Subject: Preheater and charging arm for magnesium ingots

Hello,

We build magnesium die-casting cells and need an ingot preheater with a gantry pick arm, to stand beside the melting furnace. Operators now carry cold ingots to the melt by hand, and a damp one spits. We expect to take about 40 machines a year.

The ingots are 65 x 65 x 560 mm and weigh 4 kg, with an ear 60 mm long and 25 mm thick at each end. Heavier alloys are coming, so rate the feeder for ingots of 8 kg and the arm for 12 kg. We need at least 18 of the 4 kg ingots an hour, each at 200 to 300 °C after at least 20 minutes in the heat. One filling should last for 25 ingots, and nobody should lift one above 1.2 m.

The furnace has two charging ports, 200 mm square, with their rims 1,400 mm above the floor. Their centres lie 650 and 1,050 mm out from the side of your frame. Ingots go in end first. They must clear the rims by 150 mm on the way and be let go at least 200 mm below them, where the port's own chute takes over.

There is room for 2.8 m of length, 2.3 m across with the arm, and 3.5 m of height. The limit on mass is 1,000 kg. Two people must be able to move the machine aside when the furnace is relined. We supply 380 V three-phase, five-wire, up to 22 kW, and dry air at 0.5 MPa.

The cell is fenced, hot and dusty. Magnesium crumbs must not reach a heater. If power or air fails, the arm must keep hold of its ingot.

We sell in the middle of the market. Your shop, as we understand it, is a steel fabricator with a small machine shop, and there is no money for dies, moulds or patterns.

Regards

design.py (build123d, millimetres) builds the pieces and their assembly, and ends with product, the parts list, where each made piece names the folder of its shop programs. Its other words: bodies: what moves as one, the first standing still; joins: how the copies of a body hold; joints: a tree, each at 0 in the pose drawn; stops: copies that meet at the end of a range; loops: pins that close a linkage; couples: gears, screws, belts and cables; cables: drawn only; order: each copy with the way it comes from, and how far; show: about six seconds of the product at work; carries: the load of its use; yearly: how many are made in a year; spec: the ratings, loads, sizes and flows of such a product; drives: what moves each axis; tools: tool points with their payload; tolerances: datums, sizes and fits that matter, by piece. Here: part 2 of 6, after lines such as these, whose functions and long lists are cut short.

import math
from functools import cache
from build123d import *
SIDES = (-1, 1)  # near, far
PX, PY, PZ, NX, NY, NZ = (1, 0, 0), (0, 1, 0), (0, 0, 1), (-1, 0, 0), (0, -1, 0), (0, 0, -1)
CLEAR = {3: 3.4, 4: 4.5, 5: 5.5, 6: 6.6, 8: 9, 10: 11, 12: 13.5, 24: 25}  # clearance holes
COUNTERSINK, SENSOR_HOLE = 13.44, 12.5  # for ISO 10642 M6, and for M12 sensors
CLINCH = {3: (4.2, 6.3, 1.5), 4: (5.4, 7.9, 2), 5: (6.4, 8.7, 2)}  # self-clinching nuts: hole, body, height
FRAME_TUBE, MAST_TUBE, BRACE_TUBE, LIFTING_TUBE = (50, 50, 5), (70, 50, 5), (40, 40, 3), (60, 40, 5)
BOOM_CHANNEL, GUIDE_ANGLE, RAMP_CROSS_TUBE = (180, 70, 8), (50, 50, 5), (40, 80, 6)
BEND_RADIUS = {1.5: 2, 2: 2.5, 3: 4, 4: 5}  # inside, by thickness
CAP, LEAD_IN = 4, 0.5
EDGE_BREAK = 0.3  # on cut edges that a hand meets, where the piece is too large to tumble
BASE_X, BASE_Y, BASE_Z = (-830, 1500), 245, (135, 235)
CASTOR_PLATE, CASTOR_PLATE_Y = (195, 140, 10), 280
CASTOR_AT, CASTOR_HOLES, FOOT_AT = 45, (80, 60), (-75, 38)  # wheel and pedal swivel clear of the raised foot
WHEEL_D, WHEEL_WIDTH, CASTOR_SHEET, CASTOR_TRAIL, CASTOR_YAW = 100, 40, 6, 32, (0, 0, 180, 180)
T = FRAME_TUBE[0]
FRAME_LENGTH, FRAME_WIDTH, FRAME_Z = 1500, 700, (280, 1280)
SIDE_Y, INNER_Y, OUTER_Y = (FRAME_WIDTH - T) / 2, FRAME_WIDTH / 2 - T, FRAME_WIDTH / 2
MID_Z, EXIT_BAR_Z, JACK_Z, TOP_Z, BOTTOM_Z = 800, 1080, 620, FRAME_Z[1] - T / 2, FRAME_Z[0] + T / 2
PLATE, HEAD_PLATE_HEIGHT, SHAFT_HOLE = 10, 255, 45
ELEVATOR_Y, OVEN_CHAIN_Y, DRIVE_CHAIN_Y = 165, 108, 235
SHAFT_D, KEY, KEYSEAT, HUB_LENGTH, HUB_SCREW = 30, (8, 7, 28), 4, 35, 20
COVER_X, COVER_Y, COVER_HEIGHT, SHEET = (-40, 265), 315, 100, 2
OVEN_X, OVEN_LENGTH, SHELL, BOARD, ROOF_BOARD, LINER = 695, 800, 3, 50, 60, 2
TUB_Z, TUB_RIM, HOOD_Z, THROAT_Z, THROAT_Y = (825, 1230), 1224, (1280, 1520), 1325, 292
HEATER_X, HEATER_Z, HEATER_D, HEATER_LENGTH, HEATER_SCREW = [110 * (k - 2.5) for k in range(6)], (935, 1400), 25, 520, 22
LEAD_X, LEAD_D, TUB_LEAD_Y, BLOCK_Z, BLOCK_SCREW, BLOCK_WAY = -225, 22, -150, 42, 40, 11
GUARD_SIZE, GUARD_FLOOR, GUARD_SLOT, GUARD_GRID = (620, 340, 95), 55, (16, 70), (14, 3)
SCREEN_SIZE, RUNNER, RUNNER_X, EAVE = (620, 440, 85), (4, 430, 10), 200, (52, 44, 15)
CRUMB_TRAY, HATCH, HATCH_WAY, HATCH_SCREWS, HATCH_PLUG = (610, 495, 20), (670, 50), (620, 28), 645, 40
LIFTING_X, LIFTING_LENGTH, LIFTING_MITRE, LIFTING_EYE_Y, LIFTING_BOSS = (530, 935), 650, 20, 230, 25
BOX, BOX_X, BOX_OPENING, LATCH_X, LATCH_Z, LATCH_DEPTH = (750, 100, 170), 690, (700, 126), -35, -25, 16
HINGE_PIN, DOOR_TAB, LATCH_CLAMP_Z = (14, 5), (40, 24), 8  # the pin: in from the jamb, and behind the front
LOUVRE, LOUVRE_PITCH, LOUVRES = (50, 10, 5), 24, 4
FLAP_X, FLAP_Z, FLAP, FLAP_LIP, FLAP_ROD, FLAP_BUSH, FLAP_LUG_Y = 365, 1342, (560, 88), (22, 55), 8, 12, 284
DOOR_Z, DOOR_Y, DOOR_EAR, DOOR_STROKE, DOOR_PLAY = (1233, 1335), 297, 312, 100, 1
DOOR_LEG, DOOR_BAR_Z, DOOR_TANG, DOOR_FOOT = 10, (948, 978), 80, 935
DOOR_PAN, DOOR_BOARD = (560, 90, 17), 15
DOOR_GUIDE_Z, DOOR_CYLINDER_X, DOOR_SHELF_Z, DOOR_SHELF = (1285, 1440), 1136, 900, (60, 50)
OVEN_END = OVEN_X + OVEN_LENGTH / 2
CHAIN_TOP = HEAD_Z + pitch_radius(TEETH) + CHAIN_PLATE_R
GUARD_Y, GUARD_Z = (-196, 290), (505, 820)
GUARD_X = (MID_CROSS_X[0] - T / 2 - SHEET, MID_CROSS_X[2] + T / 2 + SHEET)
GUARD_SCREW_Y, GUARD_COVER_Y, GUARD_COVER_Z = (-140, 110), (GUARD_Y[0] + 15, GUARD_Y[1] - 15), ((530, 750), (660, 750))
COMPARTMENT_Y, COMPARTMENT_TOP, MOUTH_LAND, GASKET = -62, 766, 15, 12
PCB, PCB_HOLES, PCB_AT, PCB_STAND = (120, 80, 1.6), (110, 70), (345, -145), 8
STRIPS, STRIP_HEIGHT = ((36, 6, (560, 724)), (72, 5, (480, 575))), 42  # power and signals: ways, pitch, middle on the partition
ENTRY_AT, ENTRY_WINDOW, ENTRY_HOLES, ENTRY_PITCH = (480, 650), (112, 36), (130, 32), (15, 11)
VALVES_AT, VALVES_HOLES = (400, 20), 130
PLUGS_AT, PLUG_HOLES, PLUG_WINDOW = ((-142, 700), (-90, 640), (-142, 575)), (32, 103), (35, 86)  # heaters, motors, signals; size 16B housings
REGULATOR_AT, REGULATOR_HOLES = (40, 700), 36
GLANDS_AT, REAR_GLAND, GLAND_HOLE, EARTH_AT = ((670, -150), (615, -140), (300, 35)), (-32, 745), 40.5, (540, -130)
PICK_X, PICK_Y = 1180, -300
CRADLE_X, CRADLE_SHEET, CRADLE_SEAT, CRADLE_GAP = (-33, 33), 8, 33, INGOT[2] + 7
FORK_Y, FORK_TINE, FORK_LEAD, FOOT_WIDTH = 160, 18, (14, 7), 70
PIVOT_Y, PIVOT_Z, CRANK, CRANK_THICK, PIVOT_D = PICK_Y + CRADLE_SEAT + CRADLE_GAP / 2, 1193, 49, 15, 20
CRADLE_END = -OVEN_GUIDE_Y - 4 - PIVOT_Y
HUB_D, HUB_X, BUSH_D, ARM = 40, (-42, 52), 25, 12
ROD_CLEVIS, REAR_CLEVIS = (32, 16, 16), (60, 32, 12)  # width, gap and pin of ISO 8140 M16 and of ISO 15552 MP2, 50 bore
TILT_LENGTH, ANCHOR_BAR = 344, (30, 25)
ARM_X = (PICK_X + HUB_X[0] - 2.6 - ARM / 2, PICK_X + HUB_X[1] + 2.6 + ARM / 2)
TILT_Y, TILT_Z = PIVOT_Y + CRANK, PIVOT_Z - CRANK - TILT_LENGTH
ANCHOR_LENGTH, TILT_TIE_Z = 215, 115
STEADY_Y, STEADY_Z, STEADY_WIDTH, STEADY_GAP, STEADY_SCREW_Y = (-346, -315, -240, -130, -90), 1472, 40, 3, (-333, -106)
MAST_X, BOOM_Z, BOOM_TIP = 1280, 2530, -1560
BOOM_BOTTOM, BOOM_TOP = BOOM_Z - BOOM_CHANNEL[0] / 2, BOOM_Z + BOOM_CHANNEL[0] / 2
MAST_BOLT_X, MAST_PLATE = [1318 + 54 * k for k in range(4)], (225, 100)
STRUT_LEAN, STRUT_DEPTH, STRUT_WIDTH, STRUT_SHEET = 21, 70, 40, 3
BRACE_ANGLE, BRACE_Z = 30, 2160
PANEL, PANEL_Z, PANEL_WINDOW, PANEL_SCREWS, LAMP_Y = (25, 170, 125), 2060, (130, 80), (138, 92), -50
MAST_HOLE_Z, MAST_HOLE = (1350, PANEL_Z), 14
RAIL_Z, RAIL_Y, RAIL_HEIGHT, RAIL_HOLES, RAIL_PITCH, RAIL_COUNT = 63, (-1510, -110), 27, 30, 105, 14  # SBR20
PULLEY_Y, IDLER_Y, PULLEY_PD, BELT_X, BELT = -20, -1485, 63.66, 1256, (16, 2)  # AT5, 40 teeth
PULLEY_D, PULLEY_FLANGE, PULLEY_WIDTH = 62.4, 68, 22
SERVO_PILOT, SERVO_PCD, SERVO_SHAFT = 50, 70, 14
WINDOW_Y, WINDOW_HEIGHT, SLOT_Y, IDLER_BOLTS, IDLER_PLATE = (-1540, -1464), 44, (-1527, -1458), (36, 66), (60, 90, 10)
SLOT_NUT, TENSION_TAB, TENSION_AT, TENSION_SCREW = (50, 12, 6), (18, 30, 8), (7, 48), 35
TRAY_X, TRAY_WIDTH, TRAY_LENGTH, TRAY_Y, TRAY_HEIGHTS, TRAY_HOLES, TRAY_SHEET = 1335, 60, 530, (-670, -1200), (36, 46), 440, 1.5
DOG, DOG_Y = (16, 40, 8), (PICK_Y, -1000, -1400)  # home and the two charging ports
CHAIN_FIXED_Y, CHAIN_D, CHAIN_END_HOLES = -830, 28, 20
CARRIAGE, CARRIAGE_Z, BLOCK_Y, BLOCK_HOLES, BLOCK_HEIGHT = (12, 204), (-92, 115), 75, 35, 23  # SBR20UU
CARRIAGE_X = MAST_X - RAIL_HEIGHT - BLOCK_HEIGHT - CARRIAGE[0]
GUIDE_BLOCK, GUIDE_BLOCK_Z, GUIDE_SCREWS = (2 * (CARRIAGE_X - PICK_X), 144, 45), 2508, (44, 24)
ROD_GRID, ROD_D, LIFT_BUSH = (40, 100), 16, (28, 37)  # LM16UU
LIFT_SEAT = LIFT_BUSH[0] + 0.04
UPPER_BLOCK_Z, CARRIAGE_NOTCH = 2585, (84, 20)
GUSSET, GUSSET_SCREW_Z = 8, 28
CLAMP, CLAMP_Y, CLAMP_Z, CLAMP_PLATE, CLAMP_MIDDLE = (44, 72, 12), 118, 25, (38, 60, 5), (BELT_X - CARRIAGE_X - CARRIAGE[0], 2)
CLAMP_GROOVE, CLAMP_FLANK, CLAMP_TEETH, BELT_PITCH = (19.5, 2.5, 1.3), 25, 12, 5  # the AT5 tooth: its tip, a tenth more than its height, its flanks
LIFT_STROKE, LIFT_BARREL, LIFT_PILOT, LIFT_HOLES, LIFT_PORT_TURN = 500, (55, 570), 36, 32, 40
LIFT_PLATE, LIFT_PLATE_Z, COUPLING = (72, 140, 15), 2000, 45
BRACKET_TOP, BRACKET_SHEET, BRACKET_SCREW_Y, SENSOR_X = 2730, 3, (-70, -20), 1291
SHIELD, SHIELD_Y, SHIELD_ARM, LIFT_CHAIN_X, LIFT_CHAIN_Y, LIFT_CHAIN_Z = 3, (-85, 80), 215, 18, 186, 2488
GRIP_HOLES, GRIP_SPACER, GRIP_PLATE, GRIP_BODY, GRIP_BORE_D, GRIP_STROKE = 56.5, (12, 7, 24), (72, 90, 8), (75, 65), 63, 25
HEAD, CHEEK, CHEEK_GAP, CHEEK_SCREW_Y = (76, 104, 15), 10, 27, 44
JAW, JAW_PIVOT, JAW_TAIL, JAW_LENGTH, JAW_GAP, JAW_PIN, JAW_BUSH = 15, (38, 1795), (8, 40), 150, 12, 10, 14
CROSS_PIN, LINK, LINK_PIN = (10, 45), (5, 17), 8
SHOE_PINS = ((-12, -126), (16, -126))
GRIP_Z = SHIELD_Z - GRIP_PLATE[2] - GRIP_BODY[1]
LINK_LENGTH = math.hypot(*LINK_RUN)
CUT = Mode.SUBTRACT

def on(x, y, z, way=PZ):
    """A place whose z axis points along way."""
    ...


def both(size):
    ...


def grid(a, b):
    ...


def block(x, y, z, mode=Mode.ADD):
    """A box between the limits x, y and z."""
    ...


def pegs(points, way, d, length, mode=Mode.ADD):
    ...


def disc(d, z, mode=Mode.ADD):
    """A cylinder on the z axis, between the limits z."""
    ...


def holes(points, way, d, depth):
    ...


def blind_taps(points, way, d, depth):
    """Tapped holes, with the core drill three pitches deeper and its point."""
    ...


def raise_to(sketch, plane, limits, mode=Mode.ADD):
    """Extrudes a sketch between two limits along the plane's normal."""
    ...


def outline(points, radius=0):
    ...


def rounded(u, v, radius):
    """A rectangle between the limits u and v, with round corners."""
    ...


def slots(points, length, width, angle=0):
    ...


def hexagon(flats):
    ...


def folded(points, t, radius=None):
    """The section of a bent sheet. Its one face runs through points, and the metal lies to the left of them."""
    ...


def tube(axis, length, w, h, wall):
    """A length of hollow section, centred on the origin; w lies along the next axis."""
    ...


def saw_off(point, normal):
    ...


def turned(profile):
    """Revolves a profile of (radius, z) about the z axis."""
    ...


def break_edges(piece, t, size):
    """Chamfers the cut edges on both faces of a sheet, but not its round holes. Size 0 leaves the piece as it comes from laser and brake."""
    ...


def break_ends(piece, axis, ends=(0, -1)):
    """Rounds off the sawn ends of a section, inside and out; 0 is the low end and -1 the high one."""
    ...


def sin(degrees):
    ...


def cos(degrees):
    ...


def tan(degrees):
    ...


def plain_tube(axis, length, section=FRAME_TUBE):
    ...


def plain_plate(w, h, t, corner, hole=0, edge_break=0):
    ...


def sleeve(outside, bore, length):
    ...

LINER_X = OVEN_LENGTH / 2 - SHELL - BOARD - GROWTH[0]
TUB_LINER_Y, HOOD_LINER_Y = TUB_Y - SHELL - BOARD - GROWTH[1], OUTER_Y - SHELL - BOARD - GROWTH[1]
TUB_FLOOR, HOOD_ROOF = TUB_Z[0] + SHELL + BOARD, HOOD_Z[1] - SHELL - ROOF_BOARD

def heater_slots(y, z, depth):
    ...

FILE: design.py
def make_hood_liner_end():
    h = HOOD_ROOF - LINER - THROAT_Z
    with BuildPart() as piece:
        raise_to(folded([(0, h), (0, LINER), (-BOARD, LINER)], LINER), Plane.XZ, both(2 * (HOOD_LINER_Y - LINER)))
        for s in SIDES:
            block((0, LINER), (s * (HOOD_LINER_Y - 6), s * HOOD_LINER_Y), (h - 4, h), CUT)
    return piece.part


def heater_channel(length, width, h):
    """Its legs carry the heaters."""
    raise_to(folded([(width / 2, 0), (width / 2, h), (-width / 2, h), (-width / 2, 0)], LINER), Plane.YZ, both(length))
    heater_slots(-width / 2, GUARD_FLOOR, width)


def make_heater_guard():
    """It hangs under the hood's heaters, which shine through its slots."""
    (columns, rows), h = GUARD_GRID, GUARD_SIZE[2]
    with BuildPart() as piece:
        heater_channel(*GUARD_SIZE)
        places = [(42 * (i - (columns - 1) / 2), 100 * (j - (rows - 1) / 2)) for i in range(columns) for j in range(rows)]
        raise_to(slots(places, GUARD_SLOT[1], GUARD_SLOT[0], 90), Plane.XY, (h - LINER, h), CUT)
    return piece.part


def make_heater_screen():
    """A closed roof over the whole heated length of the tub's heaters, so that no magnesium reaches a sheath."""
    with BuildPart() as piece:
        heater_channel(*SCREEN_SIZE)
    return piece.part


def make_tray_runner():
    """It leaves an air gap between the hot screen and the tray."""
    t, length, h = RUNNER
    with BuildPart() as piece:
        raise_to(outline([(-length / 2, 0), (length / 2, 0), (length / 2, h - 4), (length / 2 - 15, h), (-length / 2, h)]), Plane.YZ, both(t))
    return piece.part


def pan(length, width, h, t):
    """Four sides folded up from a floor, with a relief at each corner."""
    x, y, bend = length / 2, width / 2, BEND_RADIUS[t] + t + 1
    raise_to(folded([(-y, h), (-y, 0), (y, 0), (y, h)], t), Plane.YZ, both(length - 2 * bend))
    raise_to(folded([(-x, h), (-x, 0), (x, 0), (x, h)], t), Plane.XZ, both(width - 2 * bend))
    for s in SIDES:
        block(both(length), (s * y, s * (y - t)), (bend + 1, h))


def make_crumb_tray():
    """It catches flash and chips from wall to wall, and is hooked out through the hatch at each shift's end."""
    length, width, h = CRUMB_TRAY
    with BuildPart() as piece:
        pan(length, width, h, LINER)
        holes([(0, width / 2, h - 6)], NY, 6, LINER)
    return piece.part


def make_hatch(edge_break=EDGE_BREAK):
    with BuildPart() as piece:
        raise_to(rounded(both(HATCH[0]), both(HATCH[1]), 5), Plane.XY, (0, SHELL))
        holes([(x, 0, 0) for x in both(HATCH_SCREWS)], PZ, CLEAR[5], SHELL)
        break_edges(piece, SHELL, edge_break)
    return piece.part


def make_lifting_bar():
    w, h, wall = LIFTING_TUBE
    with BuildPart() as piece:
        tube("Y", LIFTING_LENGTH + h, h, w, wall)
        for s in SIDES:
            saw_off((0, s * LIFTING_LENGTH / 2, 0), (0, s * cos(LIFTING_MITRE), sin(LIFTING_MITRE)))
        break_ends(piece, Axis.Y)
        holes([(0, s * LIFTING_EYE_Y, h / 2) for s in SIDES], NZ, LIFTING_BOSS, wall)
    return piece.part


def make_lifting_boss():
    """Let in flush, it holds the whole thread of the eye bolt."""
    return sleeve(LIFTING_BOSS, 12, LIFTING_TUBE[1] - LIFTING_TUBE[2])


def make_lifting_bar_cap():
    return plain_plate(LIFTING_TUBE[0] - 2, LIFTING_TUBE[1], CAP, 6)


def make_flap():
    """Its lip rides over the ingots when the conveyor backs up."""
    (width, drop), (lip, angle), x = FLAP, FLAP_LIP, -LINER / 2
    with BuildPart() as piece:
        raise_to(folded([(x, -FLAP_ROD / 2), (x, -drop), (x + lip * sin(angle), -drop - lip * cos(angle))], LINER), Plane.XZ, both(width))
    return piece.part


def make_flap_rod():
    with BuildPart() as piece:
        disc(FLAP_ROD, both(2 * FLAP_LUG_Y + 16))
    return piece.part


def make_flap_lug():
    reach = FLAP_X - (OVEN_X - LINER_X + LINER)
    with BuildPart() as piece:
        raise_to(rounded((-reach, 12), (-11, 13), 2), Plane.XZ, both(CAP))
        holes([(0, -CAP / 2, 0)], PY, FLAP_BUSH, CAP)
    return piece.part


def make_exit_door(edge_break=EDGE_BREAK):
    """A guillotine plate on two legs, which pass the conveyor down to a tang on the cylinder's rod, in the cool air under the mouth."""
    reach = DOOR_CYLINDER_X - OVEN_END - DOOR_PLAY
    low, bar, sill, ear, top = (z - DOOR_FOOT for z in (*DOOR_BAR_Z, DOOR_Z[0], DOOR_GUIDE_Z[0], DOOR_Z[1]))
    with BuildPart() as piece:
        raise_to(folded([(0, bar), (0, 0), (reach + 13, 0)], SHELL), Plane.XZ, both(DOOR_TANG))
        block((0, SHELL), both(2 * DOOR_Y), (low, top))
        block((0, SHELL), both(2 * DOOR_EAR), (ear, top))
        raise_to(rounded(both(2 * (DOOR_Y - DOOR_LEG)), (bar, sill), 3), Plane.YZ, (0, SHELL), CUT)
        holes([(reach, 0, 0)], PZ, CLEAR[10], SHELL)
        break_edges(piece, SHELL, edge_break)
    return piece.part


def make_door_pan():
    """It holds the door's insulation."""
    with BuildPart() as piece:
        pan(*DOOR_PAN, LINER)
    return piece.part


def make_door_spacer():
    return plain_plate(26, DOOR_GUIDE_Z[1] - DOOR_GUIDE_Z[0], SHELL + 2 * DOOR_PLAY, 2)


def make_door_keeper():
    return plain_plate(36, DOOR_GUIDE_Z[1] - DOOR_GUIDE_Z[0], SHELL, 2)


def make_door_bracket():
    reach, (width, drop) = DOOR_CYLINDER_X - OVEN_END, DOOR_SHELF
    with BuildPart() as piece:
        raise_to(folded([(reach + 20, 0), (0, 0), (0, -drop)], CAP), Plane.XZ, both(width))
        holes([(reach, 0, 0)], NZ, 22.5, CAP)
    return piece.part


# Terminal boxes; the origin is the middle of the back

def make_box_shell(edge_break=EDGE_BREAK):
    length, depth, h = BOX
    with BuildPart() as piece:
        raise_to(folded([(SHEET - depth, -h / 2), (0, -h / 2), (0, h / 2), (SHEET - depth, h / 2)], SHEET), Plane.YZ, both(length))
        shift = OVEN_X - BOX_X
        holes([(shift + x, 0, 0) for x in HEATER_X], NY, HEATER_D + 2, SHEET)
        holes([(shift + x, 0, s * HEATER_SCREW) for x in HEATER_X for s in SIDES], NY, CLEAR[5], SHEET)
        holes([(shift + LEAD_X, 0, 0)], NY, LEAD_D, SHEET)
        holes([(shift + LEAD_X, 0, -BLOCK_Z)], NY, CLEAR[5], SHEET)
        holes([(shift + LEAD_X + s * BLOCK_SCREW, 0, BLOCK_Z) for s in SIDES], NY, CLEAR[4], SHEET)
        break_edges(piece, SHEET, edge_break)
    return piece.part


BOX_END, BOX_NOTCH = (BOX[1] - 2 * SHEET, BOX[2] - 2 * SHEET), 6
LOUVRE_Y = [LOUVRE_PITCH * (k - (LOUVRES - 1) / 2) for k in range(LOUVRES)]


def make_box_end():
    length, w, h = LOUVRE
    with BuildPart() as piece:
        block(both(BOX_END[0]), both(BOX_END[1]), (0, SHEET))
        for x, y in grid(*BOX_END):  # corners notched to clear the shell's bends
            block([x + v for v in both(BOX_NOTCH)], [y + v for v in both(BOX_NOTCH)], (0, SHEET), CUT)
        for y in LOUVRE_Y:
            for base, mode in ((SHEET, Mode.ADD), (0, CUT)):
                mouth = [(-length / 2, base), (length / 2, base), (length / 2 - h, base + h), (h - length / 2, base + h)]
                corners = [(x, y - w / 2, z) for x, z in mouth] + [(x, y + w / 2, base) for x in both(length)]
                faces = [(0, 1, 2, 3), (0, 1, 5, 4), (3, 2, 5, 4), (0, 3, 4), (1, 2, 5)]
                add(Solid(Shell([Face(Wire.make_polygon([corners[k] for k in face])) for face in faces])).fix(), mode=mode)
    return piece.part


def make_box_front(edge_break=EDGE_BREAK):
    with BuildPart() as piece:
        raise_to(rounded(both(BOX[0]), both(BOX[2]), 1), Plane.XZ, (0, SHEET))
        raise_to(rounded(both(BOX_OPENING[0]), both(BOX_OPENING[1]), 2), Plane.XZ, (0, SHEET), CUT)
        break_edges(piece, SHEET, edge_break)
    return piece.part


def box_door(s):
    raise_to(rounded((s * 0.75, s * (BOX_OPENING[0] / 2 - 2)), both(BOX_OPENING[1] - 5), 2), Plane.XZ, (0, SHEET))


def make_latch_door(edge_break=EDGE_BREAK):
    with BuildPart() as piece:
        box_door(-1)
        block((LATCH_X - 9, LATCH_X + 9), (-SHEET, 0), both(74), CUT)
        break_edges(piece, SHEET, edge_break)
    return piece.part


def make_plain_door(edge_break=EDGE_BREAK):
    with BuildPart() as piece:
        box_door(1)
        break_edges(piece, SHEET, edge_break)
    return piece.part


def make_door_tab():
    """Two stop the doors; a third, on the plain door, lies behind the latched one."""
    return plain_plate(*DOOR_TAB, SHEET, 2)


# Drive guard; the origin lies under its floor, on the machine's x and y

def make_drive_guard(edge_break=EDGE_BREAK):
    (x0, x1), h, nut_hole = GUARD_X, GUARD_Z[1] - GUARD_Z[0], CLINCH[4][0]
    with BuildPart() as piece:
        raise_to(folded([(x0, h), (x0, 0), (x1, 0), (x1, h)], SHEET), Plane.XZ, (-GUARD_Y[1], -GUARD_Y[0]))
        block((x0, x0 + 8), (DRIVE_CHAIN_Y - 22, GUARD_Y[1]), (0, 135), CUT)  # way for the drive chain
        holes([(x0, y, MID_Z - GUARD_Z[0]) for y in GUARD_SCREW_Y], PX, CLEAR[5], x1 - x0)
        holes([(x0, y, z - GUARD_Z[0]) for y, levels in zip(GUARD_COVER_Y, GUARD_COVER_Z) for z in levels], PX, nut_hole, x1 - x0)
        holes([(PCB_AT[0] + x, PCB_AT[1] + y, 0) for x, y in grid(*PCB_HOLES)], PZ, 4.2, SHEET)
        holes([(VALVES_AT[0] + x, VALVES_AT[1], 0) for x in both(VALVES_HOLES)], PZ, nut_hole, SHEET)
        holes([(x, y, 0) for x, y in GLANDS_AT], PZ, GLAND_HOLE, SHEET)
        holes([(x1, REAR_GLAND[0], REAR_GLAND[1] - GUARD_Z[0])], NX, GLAND_HOLE, SHEET)
        holes([(*EARTH_AT, 0)], PZ, CLEAR[5], SHEET)
        for y, level in PLUGS_AT:
            z = level - GUARD_Z[0]
            raise_to(Pos(y, z) * rounded(both(PLUG_WINDOW[0]), both(PLUG_WINDOW[1]), 3), Plane.YZ, (x1 - SHEET, x1), CUT)
            holes([(x1, y + u, z + v) for u, v in grid(*PLUG_HOLES)], NX, nut_hole, SHEET)
        y, z = REGULATOR_AT[0], REGULATOR_AT[1] - GUARD_Z[0]
        holes([(x1, y + u, z + 45) for u in both(REGULATOR_HOLES)], NX, nut_hole, SHEET)
        holes([(x1, y, z)], NX, 14, SHEET)
        break_edges(piece, SHEET, edge_break)
    return piece.part


COMPARTMENT_X, COMPARTMENT_Z = (GUARD_X[0] + SHEET, GUARD_X[1] - SHEET), (SHEET, COMPARTMENT_TOP - GUARD_Z[0])
STRIP_SCREWS = [(x + u, z) for ways, pitch, (x, z) in STRIPS for u in both(ways * pitch + 16)]
ENTRY_SCREWS = [(ENTRY_AT[0] + x, ENTRY_AT[1] + z) for x, z in grid(*ENTRY_HOLES)]


def make_partition():
    """Seam welded into the guard, it is the back and roof of a closed compartment that keeps hands, oil and magnesium dust off terminals and board."""
    (floor, roof), wall = COMPARTMENT_Z, (-COMPARTMENT_Y, -COMPARTMENT_Y - SHEET)
    with BuildPart() as piece:
        raise_to(folded([(GUARD_Y[0], roof), (COMPARTMENT_Y, roof), (COMPARTMENT_Y, floor)], SHEET), Plane.YZ, COMPARTMENT_X)
        fillet(piece.edges().filter_by(Axis.Y).group_by(Axis.Z)[0], BEND_RADIUS[SHEET])
        raise_to(Pos(ENTRY_AT[0], ENTRY_AT[1] - GUARD_Z[0]) * rounded(both(ENTRY_WINDOW[0]), both(ENTRY_WINDOW[1]), 3), Plane.XZ, wall, CUT)
        holes([(x, COMPARTMENT_Y, z - GUARD_Z[0]) for x, z in STRIP_SCREWS + ENTRY_SCREWS], PY, CLINCH[4][0], SHEET)
        holes([(OVEN_X + LEAD_X, TUB_LEAD_Y, roof)], PZ, GLAND_HOLE, SHEET)
    return piece.part


def mouth_ring(outer, inner, y):
    """A ring round the compartment's mouth, between two distances in from its walls."""
    for inset, mode in ((outer, Mode.ADD), (inner, CUT)):
        x, z = [(low + inset, high - inset) for low, high in (COMPARTMENT_X, COMPARTMENT_Z)]
        raise_to(rounded(x, z, BEND_RADIUS[SHEET]), Plane.XZ, [-GUARD_Y[0] - v for v in y], mode)


def make_mouth_frame():
    with BuildPart() as piece:
        mouth_ring(0, MOUTH_LAND, (0, SHEET))
    return piece.part


def guard_panel(k):
    """The near or far side of the guard; its flanges take the screws, so that its face is plain."""
    s, (x0, x1) = SIDES[k], (GUARD_X[0] - SHEET, GUARD_X[1] + SHEET)
    edge, face = GUARD_COVER_Y[k] - s * 12, GUARD_Y[k] + s * (BEND_RADIUS[SHEET] + SHEET)
    path = [(x1, edge), (x1, face), (x0, face), (x0, edge)][::s]
    raise_to(folded(path, SHEET), Plane.XY, (0, GUARD_COVER_Z[k][1] + 20 - GUARD_Z[0]))
    holes([(x0, GUARD_COVER_Y[k], z - GUARD_Z[0]) for z in GUARD_COVER_Z[k]], PX, CLEAR[4], x1 - x0)


def make_guard_front(edge_break=EDGE_BREAK):
    """It is the lid of the terminal compartment, and presses on its gasket."""
    with BuildPart() as piece:
        guard_panel(0)
        break_edges(piece, SHEET, edge_break)
    return piece.part


def make_guard_cover(edge_break=EDGE_BREAK):
    with BuildPart() as piece:
        guard_panel(1)
        block((GUARD_X[0] - SHEET, GUARD_X[0] + 6), (0, 2 * GUARD_Y[1]), (0, GUARD_COVER_Z[1][0] - 15 - GUARD_Z[0]), CUT)  # way for the drive chain
        break_edges(piece, SHEET, edge_break)
    return piece.part


def make_valve_board():
    with BuildPart() as piece:
        block(both(PCB[0]), both(PCB[1]), (0, PCB[2]))
        holes([(x, y, 0) for x, y in grid(*PCB_HOLES)], PZ, 3.2, PCB[2])
    return piece.part


# ---------------------------------------------------------------- upender; the origin is on the pivot

def make_cradle_fork():
    """The ingot runs in between its ramped tines. The two stand 320 apart, so a thin ingot leans by little more than its play."""
    (tip, stop), (run, rise), half = CRADLE_X, FORK_LEAD, CRADLE_GAP / 2
    throat = stop + CRADLE_SHEET
    tine = [(throat, half), (tip + run, half), (tip, half + rise), (tip, half + FORK_TINE), (throat + 6, half + FORK_TINE), (throat + FORK_TINE, half + 6)]
    with BuildPart() as piece:
        raise_to(outline(tine + [(x, -z) for x, z in tine[::-1]]), Plane.XZ, both(CRADLE_SHEET))
    return piece.part


def make_cradle_foot():
    """The upright ingot stands on it; its entering edge is bevelled."""
    (tip, stop), t = CRADLE_X, CRADLE_SHEET
    with BuildPart() as piece:
        raise_to(outline([(tip, 0), (tip - t, -t), (stop, -t), (stop, 0)]), Plane.XY, both(FOOT_WIDTH))
    return piece.part


def make_cradle_back(edge_break=EDGE_BREAK):
    """It reaches over both chains, so an ingot that runs against it is squared."""
    end, reach, top = CRADLE_END - CRADLE_SHEET - 4, FORK_Y + 10 - PIVOT_Y, CRADLE_SEAT + CRADLE_GAP
    low = round(CHAIN_TOP - PIVOT_Z) + 4
    with BuildPart() as piece:
        shape = [(end, top), (end, 20), (-22, -30), (22, -30), (-FORK_Y - 14 - PIVOT_Y, low), (reach, low), (reach, top)]
        raise_to(outline(shape, 4), Plane.YZ, (0, CRADLE_SHEET))
        holes([(0, 0, 0)], PX, HUB_D + 0.3, CRADLE_SHEET)
        break_edges(piece, CRADLE_SHEET, edge_break)
    return piece.part


def make_cradle_crank():
    """Its throat clears the clevis at the top of the stroke."""
    r = CRADLE_SEAT - 3
    with BuildPart() as piece:
        shape = [(-r, r), (-r, -r), (24, -r), (CRANK - 14, -CRANK - 18), (CRANK + 18, -CRANK - 18), (CRANK + 18, -CRANK + 12), (r, r)]
        raise_to(outline(shape, 10), Plane.YZ, both(CRANK_THICK))
        holes([(-CRANK_THICK / 2, 0, 0)], PX, HUB_D + 0.3, CRANK_THICK)
        holes([(-CRANK_THICK / 2, CRANK, -CRANK)], PX, ROD_CLEVIS[2] + 0.03, CRANK_THICK)
    return piece.part


def make_ingot_steady():
    """A ramp and a wall on the hood, which keep the rising ingot from toppling out of the forks toward the oven."""
    reach, (end, leg, knee, toe, start) = PICK_X + CRADLE_X[0] - STEADY_GAP - OVEN_END - SHELL, STEADY_Y
    with BuildPart() as piece:
        raise_to(folded([(0, start), (0, toe), (reach, knee), (reach, leg), (0, leg), (0, end)], SHELL), Plane.XY, both(STEADY_WIDTH))
        holes([(0, y, 0) for y in STEADY_SCREW_Y], PX, CLEAR[5], SHELL)
    return piece.part


def make_cradle_hub():
    with BuildPart() as piece:
        disc(HUB_D, (0, HUB_X[1] - HUB_X[0]))
        disc(BUSH_D, (0, HUB_X[1] - HUB_X[0]), CUT)
        chamfer(piece.edges().filter_by(GeomType.CIRCLE), LEAD_IN)
    return piece.part


PIVOT_LENGTH = round(ARM_X[1] - ARM_X[0] + ARM) + 6


def make_cradle_pin():
    with BuildPart() as piece:
        disc(PIVOT_D - 0.04, (0, PIVOT_LENGTH))
        chamfer(piece.edges().filter_by(GeomType.CIRCLE), 1)
    return piece.part


def make_cradle_arm():
    y, z = -SIDE_Y - PIVOT_Y, EXIT_BAR_Z + T / 2 - PIVOT_Z
    with BuildPart() as piece:
        raise_to(outline([(y - 18, z), (y + 30, z), (24, -20), (24, 24), (-22, 24), (y - 18, z + 30)], 4), Plane.YZ, both(ARM))
        holes([(-ARM / 2, 0, 0)], PX, PIVOT_D + 0.2, ARM)
        holes([(0, 0, 24)], NZ, 6, 24)
    return piece.part


def make_anchor_tube():
    return plain_tube("Y", ANCHOR_LENGTH)


def make_anchor_lug():
    (w, t), pin = ANCHOR_BAR, REAR_CLEVIS[2]
    with BuildPart() as piece:
        block(both(w), both(t), (MID_Z - T / 2 - TILT_Z, pin))
        holes([(-w / 2, 0, 0)], PX, pin + 0.03, w)
    return piece.part


# ---------------------------------------------------------------- mast and boom

MAST_HEIGHT = BOOM_BOTTOM - FRAME_Z[1]
MAST_FOOT = FRAME_LENGTH - MAST_X - MAST_TUBE[0]


def make_mast_post():
    w, h, wall = MAST_TUBE
    with BuildPart() as piece:
        tube("Z", MAST_HEIGHT, w, h, wall)
        for s, z in zip(SIDES, MAST_HOLE_Z):  # the alarm panel's cable runs inside
            holes([(s * w / 2, 0, z - FRAME_Z[1] - MAST_HEIGHT / 2)], (-s, 0, 0), MAST_HOLE, wall)
    return piece.part


def make_mast_foot():
    return plain_tube("X", MAST_FOOT)


def make_mast_plate():
    with BuildPart() as piece:
        raise_to(rounded((0, MAST_PLATE[0]), (-T / 2, MAST_PLATE[1] - T / 2), 3), Plane.XZ, both(PLATE))
        holes([(x - MAST_X, -PLATE / 2, 0) for x in MAST_BOLT_X], PY, CLEAR[12], PLATE)
    return piece.part


def make_strut_side(edge_break=EDGE_BREAK):
    # The strut's ends are too sharp for the saw, so it is boxed up from plate
    toe, t = MAST_FOOT - 6, STRUT_SHEET / cos(STRUT_LEAN)
    outer, inner = toe - t, toe - STRUT_DEPTH / cos(STRUT_LEAN) + t
    with BuildPart() as piece:
        raise_to(outline([(inner, 0), (outer, 0), (0, outer / tan(STRUT_LEAN)), (0, inner / tan(STRUT_LEAN))]), Plane.XZ, both(STRUT_SHEET))
        break_edges(piece, STRUT_SHEET, edge_break)
    return piece.part


def strut_face(toe, edge_break=0):
    return plain_plate(toe / sin(STRUT_LEAN), STRUT_WIDTH, STRUT_SHEET, 1, edge_break=edge_break)


STRUT_TOES = (MAST_FOOT - 6 - STRUT_SHEET / cos(STRUT_LEAN), MAST_FOOT - 6 - (STRUT_DEPTH - STRUT_SHEET) / cos(STRUT_LEAN))


def make_strut_back(edge_break=EDGE_BREAK):
    return strut_face(STRUT_TOES[0], edge_break)


def make_strut_belly():
    return strut_face(STRUT_TOES[1] - 3.3)


RAIL_HOLE_Y = [sum(RAIL_Y) / 2 + RAIL_PITCH * (k - (RAIL_COUNT - 1) / 2) for k in range(RAIL_COUNT)]
SERVO_HOLES = grid(SERVO_PCD * sin(45), SERVO_PCD * sin(45))
TRAY_SCREW_Y = [y + v for y in TRAY_Y for v in both(TRAY_HOLES)]


def make_boom(edge_break=EDGE_BREAK):
    """A channel with its web toward the arm; the origin is on the web's face, over the machine's middle."""
    h, w, t = BOOM_CHANNEL
    with BuildPart() as piece:
        block((0, w), (BOOM_TIP, OUTER_Y), both(h))
        block((t, w), (BOOM_TIP, OUTER_Y), both(h - 2 * t), CUT)
        if edge_break:
            fillet([edge for edge in piece.edges().filter_by(Axis.Y) if abs(edge.center().X - t) > 1] + piece.edges().filter_by(Plane.XZ), edge_break)
        holes([(0, y, s * RAIL_Z + z) for y in RAIL_HOLE_Y for s in SIDES for z in both(RAIL_HOLES)], PX, 5, t)
        if edge_break:  # where the taps come out
            chamfer(piece.edges(Select.LAST).group_by(Axis.X)[-1], edge_break)
        holes([(0, PULLEY_Y, 0)], PX, SERVO_PILOT + 0.1, t)
        holes([(0, PULLEY_Y + y, z) for y, z in SERVO_HOLES], PX, CLEAR[5], t)
        window = rounded(WINDOW_Y, both(WINDOW_HEIGHT), 4)
        for opening in (window, slots([(sum(SLOT_Y) / 2, z) for z in both(IDLER_BOLTS[1])], SLOT_Y[1] - SLOT_Y[0] + CLEAR[6], CLEAR[6])):
            raise_to(opening, Plane.YZ, (0, t), CUT)
            if edge_break:
                fillet(piece.edges(Select.LAST).filter_by(Plane.YZ), edge_break)
        holes([(TRAY_X - MAST_X, y, h / 2) for y in TRAY_SCREW_Y], NZ, 5, t)
        holes([(TRAY_X - MAST_X, CHAIN_FIXED_Y + y, h / 2) for y in both(CHAIN_END_HOLES)], NZ, 4, t)
    return piece.part


def make_boom_cap():
    return plain_plate(BOOM_CHANNEL[1], BOOM_CHANNEL[0], CAP, 2)


BRACE_LENGTH = (BOOM_BOTTOM - BRACE_Z) / sin(BRACE_ANGLE)


def make_brace():
    with BuildPart() as piece:
        tube("Y", BRACE_LENGTH + 100, *BRACE_TUBE)
        saw_off((0, BRACE_LENGTH / 2, 0), (0, cos(BRACE_ANGLE), sin(BRACE_ANGLE)))
        saw_off((0, -BRACE_LENGTH / 2, 0), (0, -sin(BRACE_ANGLE), cos(BRACE_ANGLE)))
    return piece.part


def make_panel_case():
    depth, w, h = PANEL
    with BuildPart() as piece:
        raise_to(folded([(depth, h / 2), (0, h / 2), (0, -h / 2), (depth, -h / 2)], SHEET), Plane.XZ, both(w))
        raise_to(rounded(both(PANEL_WINDOW[0]), both(PANEL_WINDOW[1]), 2), Plane.YZ, (0, SHEET), CUT)
        holes([(0, y, z) for y, z in grid(*PANEL_SCREWS)], PX, CLINCH[3][0], SHEET)
    return piece.part


def make_panel_end():
    return plain_plate(PANEL[0] - SHEET, PANEL[2] - 2 * SHEET, SHEET, BEND_RADIUS[SHEET])


def cable_tray(height, edge_break, extra=()):
    w = TRAY_WIDTH / 2
    with BuildPart() as piece:
        raise_to(folded([(-w, height), (-w, 0), (w, 0), (w, height)], TRAY_SHEET), Plane.XZ, both(TRAY_LENGTH))
        holes([(0, y, 0) for y in both(TRAY_HOLES)], PZ, CLEAR[5], TRAY_SHEET)
        if extra:
            holes([(0, y, 0) for y in extra], PZ, CLEAR[4], TRAY_SHEET)
        break_edges(piece, TRAY_SHEET, edge_break)
    return piece.part


def make_inner_tray(edge_break=EDGE_BREAK):
    return cable_tray(TRAY_HEIGHTS[0], edge_break, [CHAIN_FIXED_Y - TRAY_Y[0] + y for y in both(CHAIN_END_HOLES)])


def make_outer_tray(edge_break=EDGE_BREAK):
    return cable_tray(TRAY_HEIGHTS[1], edge_break)


def make_switch_dog():
    return plain_plate(*DOG, 2)


def make_idler_plate():
    w, h, t = IDLER_PLATE
    with BuildPart() as piece:
        raise_to(rounded(both(w), both(h), 4), Plane.YZ, (0, t))
        holes([(0, y, z) for y, z in grid(*IDLER_BOLTS)], PX, CLEAR[6], t)
        holes([(0, 0, 0)], PX, CLEAR[10], t)
    return piece.part


def make_slot_nut():
    """It lets the idler's screws be worked from behind the boom, clear of the belt."""
    length, w, t = SLOT_NUT
    with BuildPart() as piece:
        raise_to(rounded(both(length), both(w), 2), Plane.XY, (0, t))
        holes([(x, 0, 0) for x in both(IDLER_BOLTS[0])], PZ, 6, t)
    return piece.part


def make_tension_tab():
    """Its screw pushes the idler plate outward."""
    reach, h, t = TENSION_TAB
    with BuildPart() as piece:
        raise_to(rounded((0, reach), both(h), 1), Plane.XZ, (-t, 0))
        holes([(TENSION_AT[0], 0, 0)], PY, 6, t)
    return piece.part


IDLER_BEARING, IDLER_SHOULDER = (12, 32, 10), 28  # 6201
IDLER_SEAT = IDLER_BEARING[1] - 0.02
STUD_D, STUD_SEAT, STUD_TAPS = 18, 2 * IDLER_BEARING[2] - 0.2, ((10, 14.5), (6, 12))
STUD_SHOULDER = MAST_X + BOOM_CHANNEL[2] - (BELT_X - PULLEY_WIDTH / 2 + 2 * IDLER_BEARING[2])


def make_idler_stud():
    """z runs from the idler plate toward the arm."""
    foot, r, top, c = STUD_D / 2, IDLER_BEARING[0] / 2, STUD_SHOULDER + STUD_SEAT, LEAD_IN
    with BuildPart() as piece:
        turned([(0, 0), (foot - c, 0), (foot, c), (foot, STUD_SHOULDER - c), (foot - c, STUD_SHOULDER), (r, STUD_SHOULDER), (r, top - c), (r - c, top), (0, top)])
        blind_taps([(0, 0, 0)], PZ, *STUD_TAPS[0])
        blind_taps([(0, 0, top)], NZ, *STUD_TAPS[1])
    return piece.part


def make_idler_pulley():
    r, flange, bore, w, deep = PULLEY_D / 2, PULLEY_FLANGE / 2, IDLER_SEAT / 2, PULLEY_WIDTH, 2 * IDLER_BEARING[2]
    with BuildPart() as piece:
        turned([(IDLER_SHOULDER / 2, 0), (flange, 0), (flange, 2), (r, 2), (r, w - 2), (flange, w - 2), (flange, w), (bore + LEAD_IN, w), (bore, w - LEAD_IN), (bore, w - deep),
                (IDLER_SHOULDER / 2, w - deep)])
    return piece.part


# ---------------------------------------------------------------- carriage and lift

BLOCK_SCREWS = [(s * BLOCK_Y + y, k * RAIL_Z + z) for s in SIDES for k in SIDES for y, z in grid(BLOCK_HOLES, BLOCK_HOLES)]
GUIDE_MIDDLE = GUIDE_BLOCK_Z + GUIDE_BLOCK[2] / 2 - BOOM_Z
GUIDE_BLOCK_SCREWS = [(y, GUIDE_MIDDLE + rise + z) for rise in (0, UPPER_BLOCK_Z - GUIDE_BLOCK_Z) for y, z in grid(*GUIDE_SCREWS)]
GUSSET_Y = (GUIDE_BLOCK[1] + GUSSET) / 2
CLAMP_BOLTS = [(CARRIAGE[1] / 2 - y, CLAMP_Z) for y in (15, 5)]
CLAMP_SCREWS = [(CLAMP_MIDDLE[0] + x, CLAMP_MIDDLE[1] + y) for x, y in grid(28, 32)]
CLAMP_GROOVES = [(CLAMP_MIDDLE[0], CLAMP_MIDDLE[1] + BELT_PITCH * (k - (CLAMP_TEETH - 1) / 2)) for k in range(CLAMP_TEETH)]


def make_carriage_plate():
    t, w = CARRIAGE
    with BuildPart() as piece:
        raise_to(rounded(both(w), CARRIAGE_Z, 4), Plane.YZ, (0, t))
        raise_to(rounded(both(CARRIAGE_NOTCH[0]), [CARRIAGE_Z[0] + z for z in both(2 * CARRIAGE_NOTCH[1])], 4), Plane.YZ, (0, t), CUT)  # room for the raised grip cylinder
        with Locations(*[on(0, y, z, NX) for y, z in BLOCK_SCREWS]):
            CounterSinkHole(CLEAR[6] / 2, COUNTERSINK / 2, counter_sink_angle=90)
        holes([(0, y, z) for y, z in GUIDE_BLOCK_SCREWS], PX, CLEAR[6], t)
        holes([(0, s * GUSSET_Y, k * GUSSET_SCREW_Z) for s in SIDES for k in SIDES], PX, CLEAR[4], t)
        holes([(0, y, z) for y, z in CLAMP_BOLTS], PX, 5, t)
        blind_taps([(t / 2, y, CARRIAGE_Z[1]) for y in BRACKET_SCREW_Y], NZ, 5, 12)
    return piece.part


def bushing_block(piece):
    w, length, h = GUIDE_BLOCK
    block(both(w), both(length), (0, h))
    rods = [(x, y, h) for x, y in grid(*ROD_GRID)]
    holes(rods, NZ, LIFT_SEAT, LIFT_BUSH[1])
    chamfer(piece.edges().filter_by(GeomType.CIRCLE).group_by(Axis.Z)[-1], LEAD_IN)
    holes(rods, NZ, ROD_D + 4, h)
    blind_taps([(w / 2, y, h / 2 + z) for y, z in grid(*GUIDE_SCREWS)], NX, 6, 11)


def make_guide_block():
    _, length, h = GUIDE_BLOCK
    with BuildPart() as piece:
        bushing_block(piece)
        disc(LIFT_PILOT, (0, h), CUT)
        chamfer(piece.edges().filter_by(GeomType.CIRCLE).group_by(Axis.Z)[-1].sort_by(SortBy.RADIUS)[-1], LEAD_IN)
        holes([(x, y, 0) for x, y in grid(LIFT_HOLES, LIFT_HOLES)], PZ, CLEAR[5], h)
        for s in SIDES:
            blind_taps([(0, s * length / 2, h / 2 + z) for z in both(GUIDE_SCREWS[1])], (0, -s, 0), 5, 10)
    return piece.part


BARREL_WAY = LIFT_BARREL[0] + 2


def make_upper_guide_block():
    """It gives each rod a second bushing, so that a side load at the jaws is taken as a couple. It is lined up on the rods before its screws are tightened."""
    w, _, h = GUIDE_BLOCK
    with BuildPart() as piece:
        bushing_block(piece)
        raise_to(rounded((-w, BARREL_WAY / 2), both(BARREL_WAY), BARREL_WAY / 2 - 0.5), Plane.XY, (0, h), CUT)
    return piece.part

def make_gusset():
    reach = CARRIAGE_X - PICK_X
    with BuildPart() as piece:
        raise_to(outline([(reach, -62), (reach, 92), (12, 92), (-reach + 4, 22), (-reach + 4, -27), (5, -62)], 3), Plane.XZ, both(GUSSET))
        holes([(0, -GUSSET / 2, GUIDE_MIDDLE + z) for z in both(GUIDE_SCREWS[1])], PY, CLEAR[5], GUSSET)
        blind_taps([(reach, 0, k * GUSSET_SCREW_Z) for k in SIDES], NX, 4, 10)
        holes([(LIFT_CHAIN_X, -GUSSET / 2, LIFT_CHAIN_Z - BOOM_Z + z) for z in both(CHAIN_END_HOLES)], PY, 4, GUSSET)  # for the cable chain's fixed end
    return piece.part


def make_belt_block():
    """Grooved for the AT5 teeth. It stands out beside the carriage, where a key reaches the clamp's screws from below."""
    w, length, h = CLAMP
    with BuildPart() as piece:
        block((0, w), both(length), (-h, 0))
        holes([(x, y, 0) for x, y in CLAMP_SCREWS], NZ, CLEAR[4], h)
        extrude(Plane.XY.offset(-CLAMP_GROOVE[2]) * slots(CLAMP_GROOVES, *CLAMP_GROOVE[:2]), CLAMP_GROOVE[2], taper=-CLAMP_FLANK, mode=CUT)
        holes([(0, y - CLAMP_Y, z - PULLEY_D / 2) for y, z in CLAMP_BOLTS], PX, CLEAR[5], w)
    return piece.part


def make_belt_clamp():
    with BuildPart() as piece:
        raise_to(Pos(*CLAMP_MIDDLE) * rounded(both(CLAMP_PLATE[0]), both(CLAMP_PLATE[1]), 2), Plane.XY, (0, CLAMP_PLATE[2]))
        holes([(x, y, 0) for x, y in CLAMP_SCREWS], PZ, 4, CLAMP_PLATE[2])
    return piece.part


SHOE_Y = 30 - CARRIAGE[1] / 2


def make_chain_bracket():
    """It carries the cable chain's moving end and the traverse sensor; the origin is on top of the carriage plate."""
    t, y, top = BRACKET_SHEET, -CARRIAGE[1] / 2, BRACKET_TOP - BOOM_Z - CARRIAGE_Z[1]
    shoe, sensor = TRAY_X - CARRIAGE_X, SENSOR_X - CARRIAGE_X
    with BuildPart() as piece:
        raise_to(folded([(SHOE_Y + 24, top), (y, top), (y, 0), (15, 0)], t), Plane.YZ, (0, shoe + 22))
        block((42, 200), (y, -15), (0, top - 40), CUT)
        block((sensor + 11, 200), (-15, 15), (0, t), CUT)
        block((0, shoe - 22), (y, SHOE_Y + 24), (top - 12, top), CUT)
        holes([(CARRIAGE[0] / 2, v, 0) for v in BRACKET_SCREW_Y], PZ, CLEAR[5], t)
        holes([(sensor, 0, 0)], PZ, SENSOR_HOLE, t)
        holes([(shoe, SHOE_Y + v, top) for v in both(CHAIN_END_HOLES)], NZ, CLEAR[4], t)
    return piece.part


ROD_LENGTH = UPPER_BLOCK_Z + GUIDE_BLOCK[2] + 2 - LIFT_PLATE_Z


def make_guide_rod():
    with BuildPart() as piece:
        disc(ROD_D, (0, ROD_LENGTH))
        chamfer(piece.edges().filter_by(GeomType.CIRCLE), LEAD_IN)
        blind_taps([(0, 0, 0)], PZ, 8, 18)
        blind_taps([(0, 0, ROD_LENGTH)], NZ, 8, 18)
    return piece.part


def make_stop_washer():
    """On a guide rod it catches the arm if the piston rod parts; on a rail it backs the buffer."""
    return sleeve(30, CLEAR[8], CAP)


COUNTERBORE = (11, 6.5)


def make_lift_plate():
    w, length, t = LIFT_PLATE
    with BuildPart() as piece:
        raise_to(rounded(both(w), both(length), 5), Plane.XY, (-t, 0))
        disc(12, (-t, 0), CUT)
        holes([(x, y, 0) for x, y in grid(*ROD_GRID)], NZ, CLEAR[8], t)
        with Locations(*grid(GRIP_HOLES, GRIP_HOLES)):
            CounterBoreHole(CLEAR[6] / 2, COUNTERBORE[0] / 2, COUNTERBORE[1])
    return piece.part


def make_grip_spacer():
    return sleeve(*GRIP_SPACER)


CHAIN_LIFT = 8 + CHAIN_D / 2  # from the face that a chain end stands on to the chain's middle
SHIELD_EDGE, SHIELD_POST = LIFT_CHAIN_X - CHAIN_LIFT, 115


def make_heat_shield():
    """Its arm carries the moving end of the lift's cable chain."""
    y = LIFT_CHAIN_Y
    with BuildPart() as piece:
        raise_to(rounded((-40, LIFT_PLATE[0] / 2), SHIELD_Y, 6), Plane.XY, (0, SHIELD))
        block((-40, SHIELD_EDGE - 11), (0, SHIELD_ARM), (0, SHIELD))
        raise_to(folded([(SHIELD_EDGE - 20, 0), (SHIELD_EDGE, 0), (SHIELD_EDGE, SHIELD_POST)], SHIELD), Plane.XZ, (-y - 20, -y + 20))
        holes([(x, v, 0) for x, v in grid(GRIP_HOLES, GRIP_HOLES)], PZ, CLEAR[6], SHIELD)
        holes([(SHIELD_EDGE, y, SHIELD_POST - 22 + z) for z in both(CHAIN_END_HOLES)], NX, CLEAR[4], SHIELD)
    return piece.part


def make_grip_plate():
    w, length, t = GRIP_PLATE
    with BuildPart() as piece:
        raise_to(rounded(both(w), both(length), 4), Plane.XY, (0, t))
        holes([(x, y, 0) for x, y in grid(GRIP_HOLES, GRIP_HOLES)], PZ, CLEAR[6], t)
    return piece.part


CHEEK_X = (CHEEK_GAP + CHEEK) / 2


def make_grip_head():
    w, length, t = HEAD
    with BuildPart() as piece:
        raise_to(rounded(both(w), both(length), 3), Plane.XY, (-t, 0))
        raise_to(rounded(both(CHEEK_GAP), both(44), 2), Plane.XY, (-t, 0), CUT)
        holes([(x, y, 0) for x, y in grid(GRIP_HOLES, GRIP_HOLES)], NZ, 6, t)
        holes([(x, y, 0) for x, y in grid(2 * CHEEK_X, 2 * CHEEK_SCREW_Y)], NZ, CLEAR[5], t)
    return piece.part


def make_grip_cheek():
    """The origin is midway between the jaws' pivots."""
    top, half = GRIP_Z - HEAD[2] - JAW_PIVOT[1], HEAD[1] / 2
    with BuildPart() as piece:
        raise_to(outline([(-half, top), (-half, -15), (-26, -15), (-14, -4), (14, -4), (26, -15), (half, -15), (half, top)], 3), Plane.YZ, both(CHEEK))
        holes([(-CHEEK / 2, s * JAW_PIVOT[0], 0) for s in SIDES], PX, JAW_PIN - 0.03, CHEEK)
        blind_taps([(0, s * CHEEK_SCREW_Y, top) for s in SIDES], NZ, 5, 12)
    return piece.part


def serrated_plate(piece, back):
    """The origin is the jaw's pivot, and the nose points to -y; back closes the outline above it."""
    nose, tip = JAW_GAP / 2 - JAW_PIVOT[0], -JAW_LENGTH
    teeth = [(nose + 2.5 * (k % 2), tip + 4 + 4 * k) for k in range(9)]
    raise_to(outline([(22, tip + 50), (40, tip + 7), (38, tip), (nose + 3, tip), *teeth, (nose + 9, tip + 46), (-4, tip + 49), *back]), Plane.YZ, both(JAW))
    fillet([edge for edge in piece.edges().filter_by(Axis.X) if abs(edge.center().Y - nose - 2.5) < 0.01], 0.8)
    holes([(-JAW / 2, y, z) for y, z in SHOE_PINS], PX, LINK_PIN - 0.03, JAW)


def make_jaw():
    ty, tz = JAW_TAIL
    with BuildPart() as piece:
        serrated_plate(piece, [(2, 57 - JAW_LENGTH), (2, -28), (-13, -10), (-13, 8), (ty - 10, tz + 4), (ty - 4, tz + 10), (ty + 5, tz + 10), (ty + 10, tz + 4), (15, 0), (22, -28)])
        holes([(-JAW / 2, 0, 0)], PX, JAW_BUSH, JAW)
        holes([(-JAW / 2, ty, tz)], PX, LINK_PIN + 0.03, JAW)
    return piece.part


def make_jaw_shoe():
    """One on each side makes the nose 45 wide, so that it finds an ear which stands to one side."""
    with BuildPart() as piece:
        serrated_plate(piece, [])
    return piece.part


CROSSHEAD_Z = (-9, 18)


def make_crosshead():
    with BuildPart() as piece:
        raise_to(rounded(both(2 * CROSS_PIN[0] + 18), CROSSHEAD_Z, 4), Plane.YZ, both(JAW))
        holes([(-JAW / 2, s * CROSS_PIN[0], 0) for s in SIDES], PX, LINK_PIN + 0.03, JAW)
        holes([(0, 0, CROSSHEAD_Z[1])], NZ, 8, CROSSHEAD_Z[1] - CROSSHEAD_Z[0])
    return piece.part


def make_toggle_link():
    t, w = LINK
    with BuildPart() as piece:
        raise_to(slots([(LINK_LENGTH / 2, 0)], LINK_LENGTH + w, w), Plane.YZ, both(t))
        holes([(-t / 2, y, 0) for y in (0, LINK_LENGTH)], PX, LINK_PIN - 0.03, t)
    return piece.part


# ---------------------------------------------------------------- standard parts; a screw's shank points to -z

SOCKET_HEAD = {3: (5.5, 2.5), 4: (7, 3), 5: (8.5, 4), 6: (10, 5), 8: (13, 6), 10: (16, 8), 12: (18, 10)}  # head, key
BUTTON_HEAD = {4: (7.6, 2.2, 2.5), 5: (9.5, 2.75, 3), 6: (10.5, 3.3, 4)}  # head, height, key
HEX_HEAD = {6: (10, 4), 8: (13, 5.3), 10: (16, 6.4), 16: (24, 10)}  # flats, height


def shank(d, top, length):
    lead = min(0.12 * d, 0.6)
    turned([(0, top), (d / 2, top), (d / 2, lead - length), (d / 2 - lead, -length), (0, -length)])


@cache
def cap_screw(d, length):  # ISO 4762
    head, key = SOCKET_HEAD[d]
    with BuildPart() as piece:
        turned([(0, 0), (head / 2, 0), (head / 2, 0.9 * d), (head / 2 - 0.1 * d, d), (0, d)])
        shank(d, 0, length)
        raise_to(hexagon(key), Plane.XY, (0.45 * d, d), CUT)
    return piece.part


@cache
def button_screw(d, length):  # ISO 7380
    head, h, key = BUTTON_HEAD[d]
    with BuildPart() as piece:
        turned([(0, 0), (head / 2, 0), (head / 2, 0.15 * h), (0.43 * head, 0.5 * h), (0.33 * head, 0.8 * h), (0.22 * head, h), (0, h)])
        shank(d, 0, length)
        raise_to(hexagon(key), Plane.XY, (0.35 * h, h), CUT)
    return piece.part


def countersunk_screw(d, length):  # ISO 10642
    with BuildPart() as piece:
        turned([(0, 0), (1.12 * d, 0), (d / 2, -0.62 * d), (0, -0.62 * d)])
        shank(d, -0.62 * d, length)
        raise_to(hexagon(BUTTON_HEAD[d][2]), Plane.XY, (-0.44 * d, 0), CUT)
    return piece.part


def hex_body(flats, h):
    edge = 0.06 * flats
    raise_to(hexagon(flats), Plane.XY, (0, h))
    revolve(Plane.XZ * outline([(0, 0), (flats / 2, 0), (0.6 * flats, edge), (0.6 * flats, h - edge), (flats / 2, h), (0, h)]), Axis.Z, mode=Mode.INTERSECT)


@cache
def hex_bolt(d, length):  # ISO 4017
    with BuildPart() as piece:
        hex_body(*HEX_HEAD[d])
        shank(d, 0, length)
    return piece.part


@cache
def nut(d, flats, h):
    with BuildPart() as piece:
        hex_body(flats, h)
        disc(d, (0, h), CUT)
    return piece.part


@cache
def lock_nut(d, flats, h, top):  # ISO 7040
    with BuildPart() as piece:
        hex_body(flats, h)
        turned([(0, h), (0.47 * flats, h), (0.4 * flats, top), (0, top)])
        disc(d, (0, top), CUT)
    return piece.part


@cache
def clinch_nut(d):
    hole, body, h = CLINCH[d]
    with BuildPart() as piece:
        turned([(d / 2, -0.9), (hole / 2, -0.9), (hole / 2, 0), (body / 2, 0), (body / 2, h), (d / 2, h)])
    return piece.part


def shoulder_screw(clevis, d):
    grip, _, pin = clevis
    with BuildPart() as piece:
        disc(1.5 * pin, (0, d - 1))
        disc(pin - 0.02, (-grip, 0))
        shank(d, -grip, grip + d + 6)
        raise_to(hexagon(pin / 2), Plane.XY, (4, d - 1), CUT)
    return piece.part


@cache
def set_screw(d, length):  # ISO 4026
    with BuildPart() as piece:
        shank(d, 0, length)
        raise_to(hexagon(d / 2), Plane.XY, (-0.39 * length, 0), CUT)
    return piece.part


def pin(d, length, z=0):  # ISO 2338, or a threaded rod
    with BuildPart() as piece:
        disc(d, (z, z + length))
        chamfer(piece.edges().filter_by(GeomType.CIRCLE), 0.6 if d > 20 else 0.1 * d)
    return piece.part


def make_key():  # DIN 6885 A; it lies in a shaft on the z axis
    with BuildPart() as piece:
        raise_to(slots([(0, 0)], KEY[2], KEY[0]), Plane.ZX, (SHAFT_D / 2 - KEYSEAT, KEY_TOP))
    return piece.part


def make_eye_bolt():  # DIN 580 M12
    with BuildPart() as piece:
        turned([(0, 0), (15, 0), (15, 5), (9, 11), (0, 11)])
        shank(12, 0, 20)
        with Locations(on(0, 0, 27, PY)):
            Torus(20.5, 5.5)
    return piece.part


# ---------------------------------------------------------------- bought units

CASTOR_HEIGHT = BASE_Z[0] - CASTOR_PLATE[2]
CASTOR_AXLE = (-CASTOR_TRAIL, 0, WHEEL_D / 2 - CASTOR_HEIGHT)


def make_castor_top():
    with BuildPart() as piece:
        raise_to(rounded(both(CASTOR_HOLES[0] + 20), both(CASTOR_HOLES[1] + 20), 8), Plane.XY, (-CASTOR_SHEET, 0))
        disc(64, (-11, -CASTOR_SHEET))
        holes([(x, y, 0) for x, y in grid(*CASTOR_HOLES)], NZ, CLEAR[8], CASTOR_SHEET)
    return piece.part


def make_castor_fork():
    x, _, z = CASTOR_AXLE
    with BuildPart() as piece:
        raise_to(outline([(30, -18), (x + 12, z - 14), (x - 16, z - 8), (-30, -18)], 5), Plane.XZ, both(WHEEL_WIDTH + 13))
        block(both(120), both(WHEEL_WIDTH + 3), (-120, -21), CUT)
        disc(64, (-20, -11))
        pegs([(x, -WHEEL_WIDTH / 2 - 10, z)], PY, 12, WHEEL_WIDTH + 20)
        raise_to(outline([(26, -20), (26, -17), (52, -17), (74, -27), (74, -30), (52, -20)]), Plane.XZ, both(30))  # brake pedal
    return piece.part


def make_castor_wheel():
    r, w = WHEEL_D / 2, WHEEL_WIDTH / 2
    with BuildPart() as piece:
        half = [(6.05, w + 1), (14, w + 1), (16, 10), (r - 14, 10), (r - 11, w), (r - 4, w), (r, w - 5)]
        turned(half + [(u, -v) for u, v in half[::-1]])
    return piece.part


def make_levelling_foot():
    with BuildPart() as piece:
        turned([(0, 0), (38, 0), (38, 9), (34, 13), (13, 18), (8, 24), (8, 224), (7, 225), (0, 225)])
    return piece.part


KEY_TOP = SHAFT_D / 2 - KEYSEAT + KEY[1]


def keyed_bore(z):
    disc(SHAFT_D, z, CUT)
    block(both(KEY[0]), (0, KEY_TOP + 0.3), z, CUT)
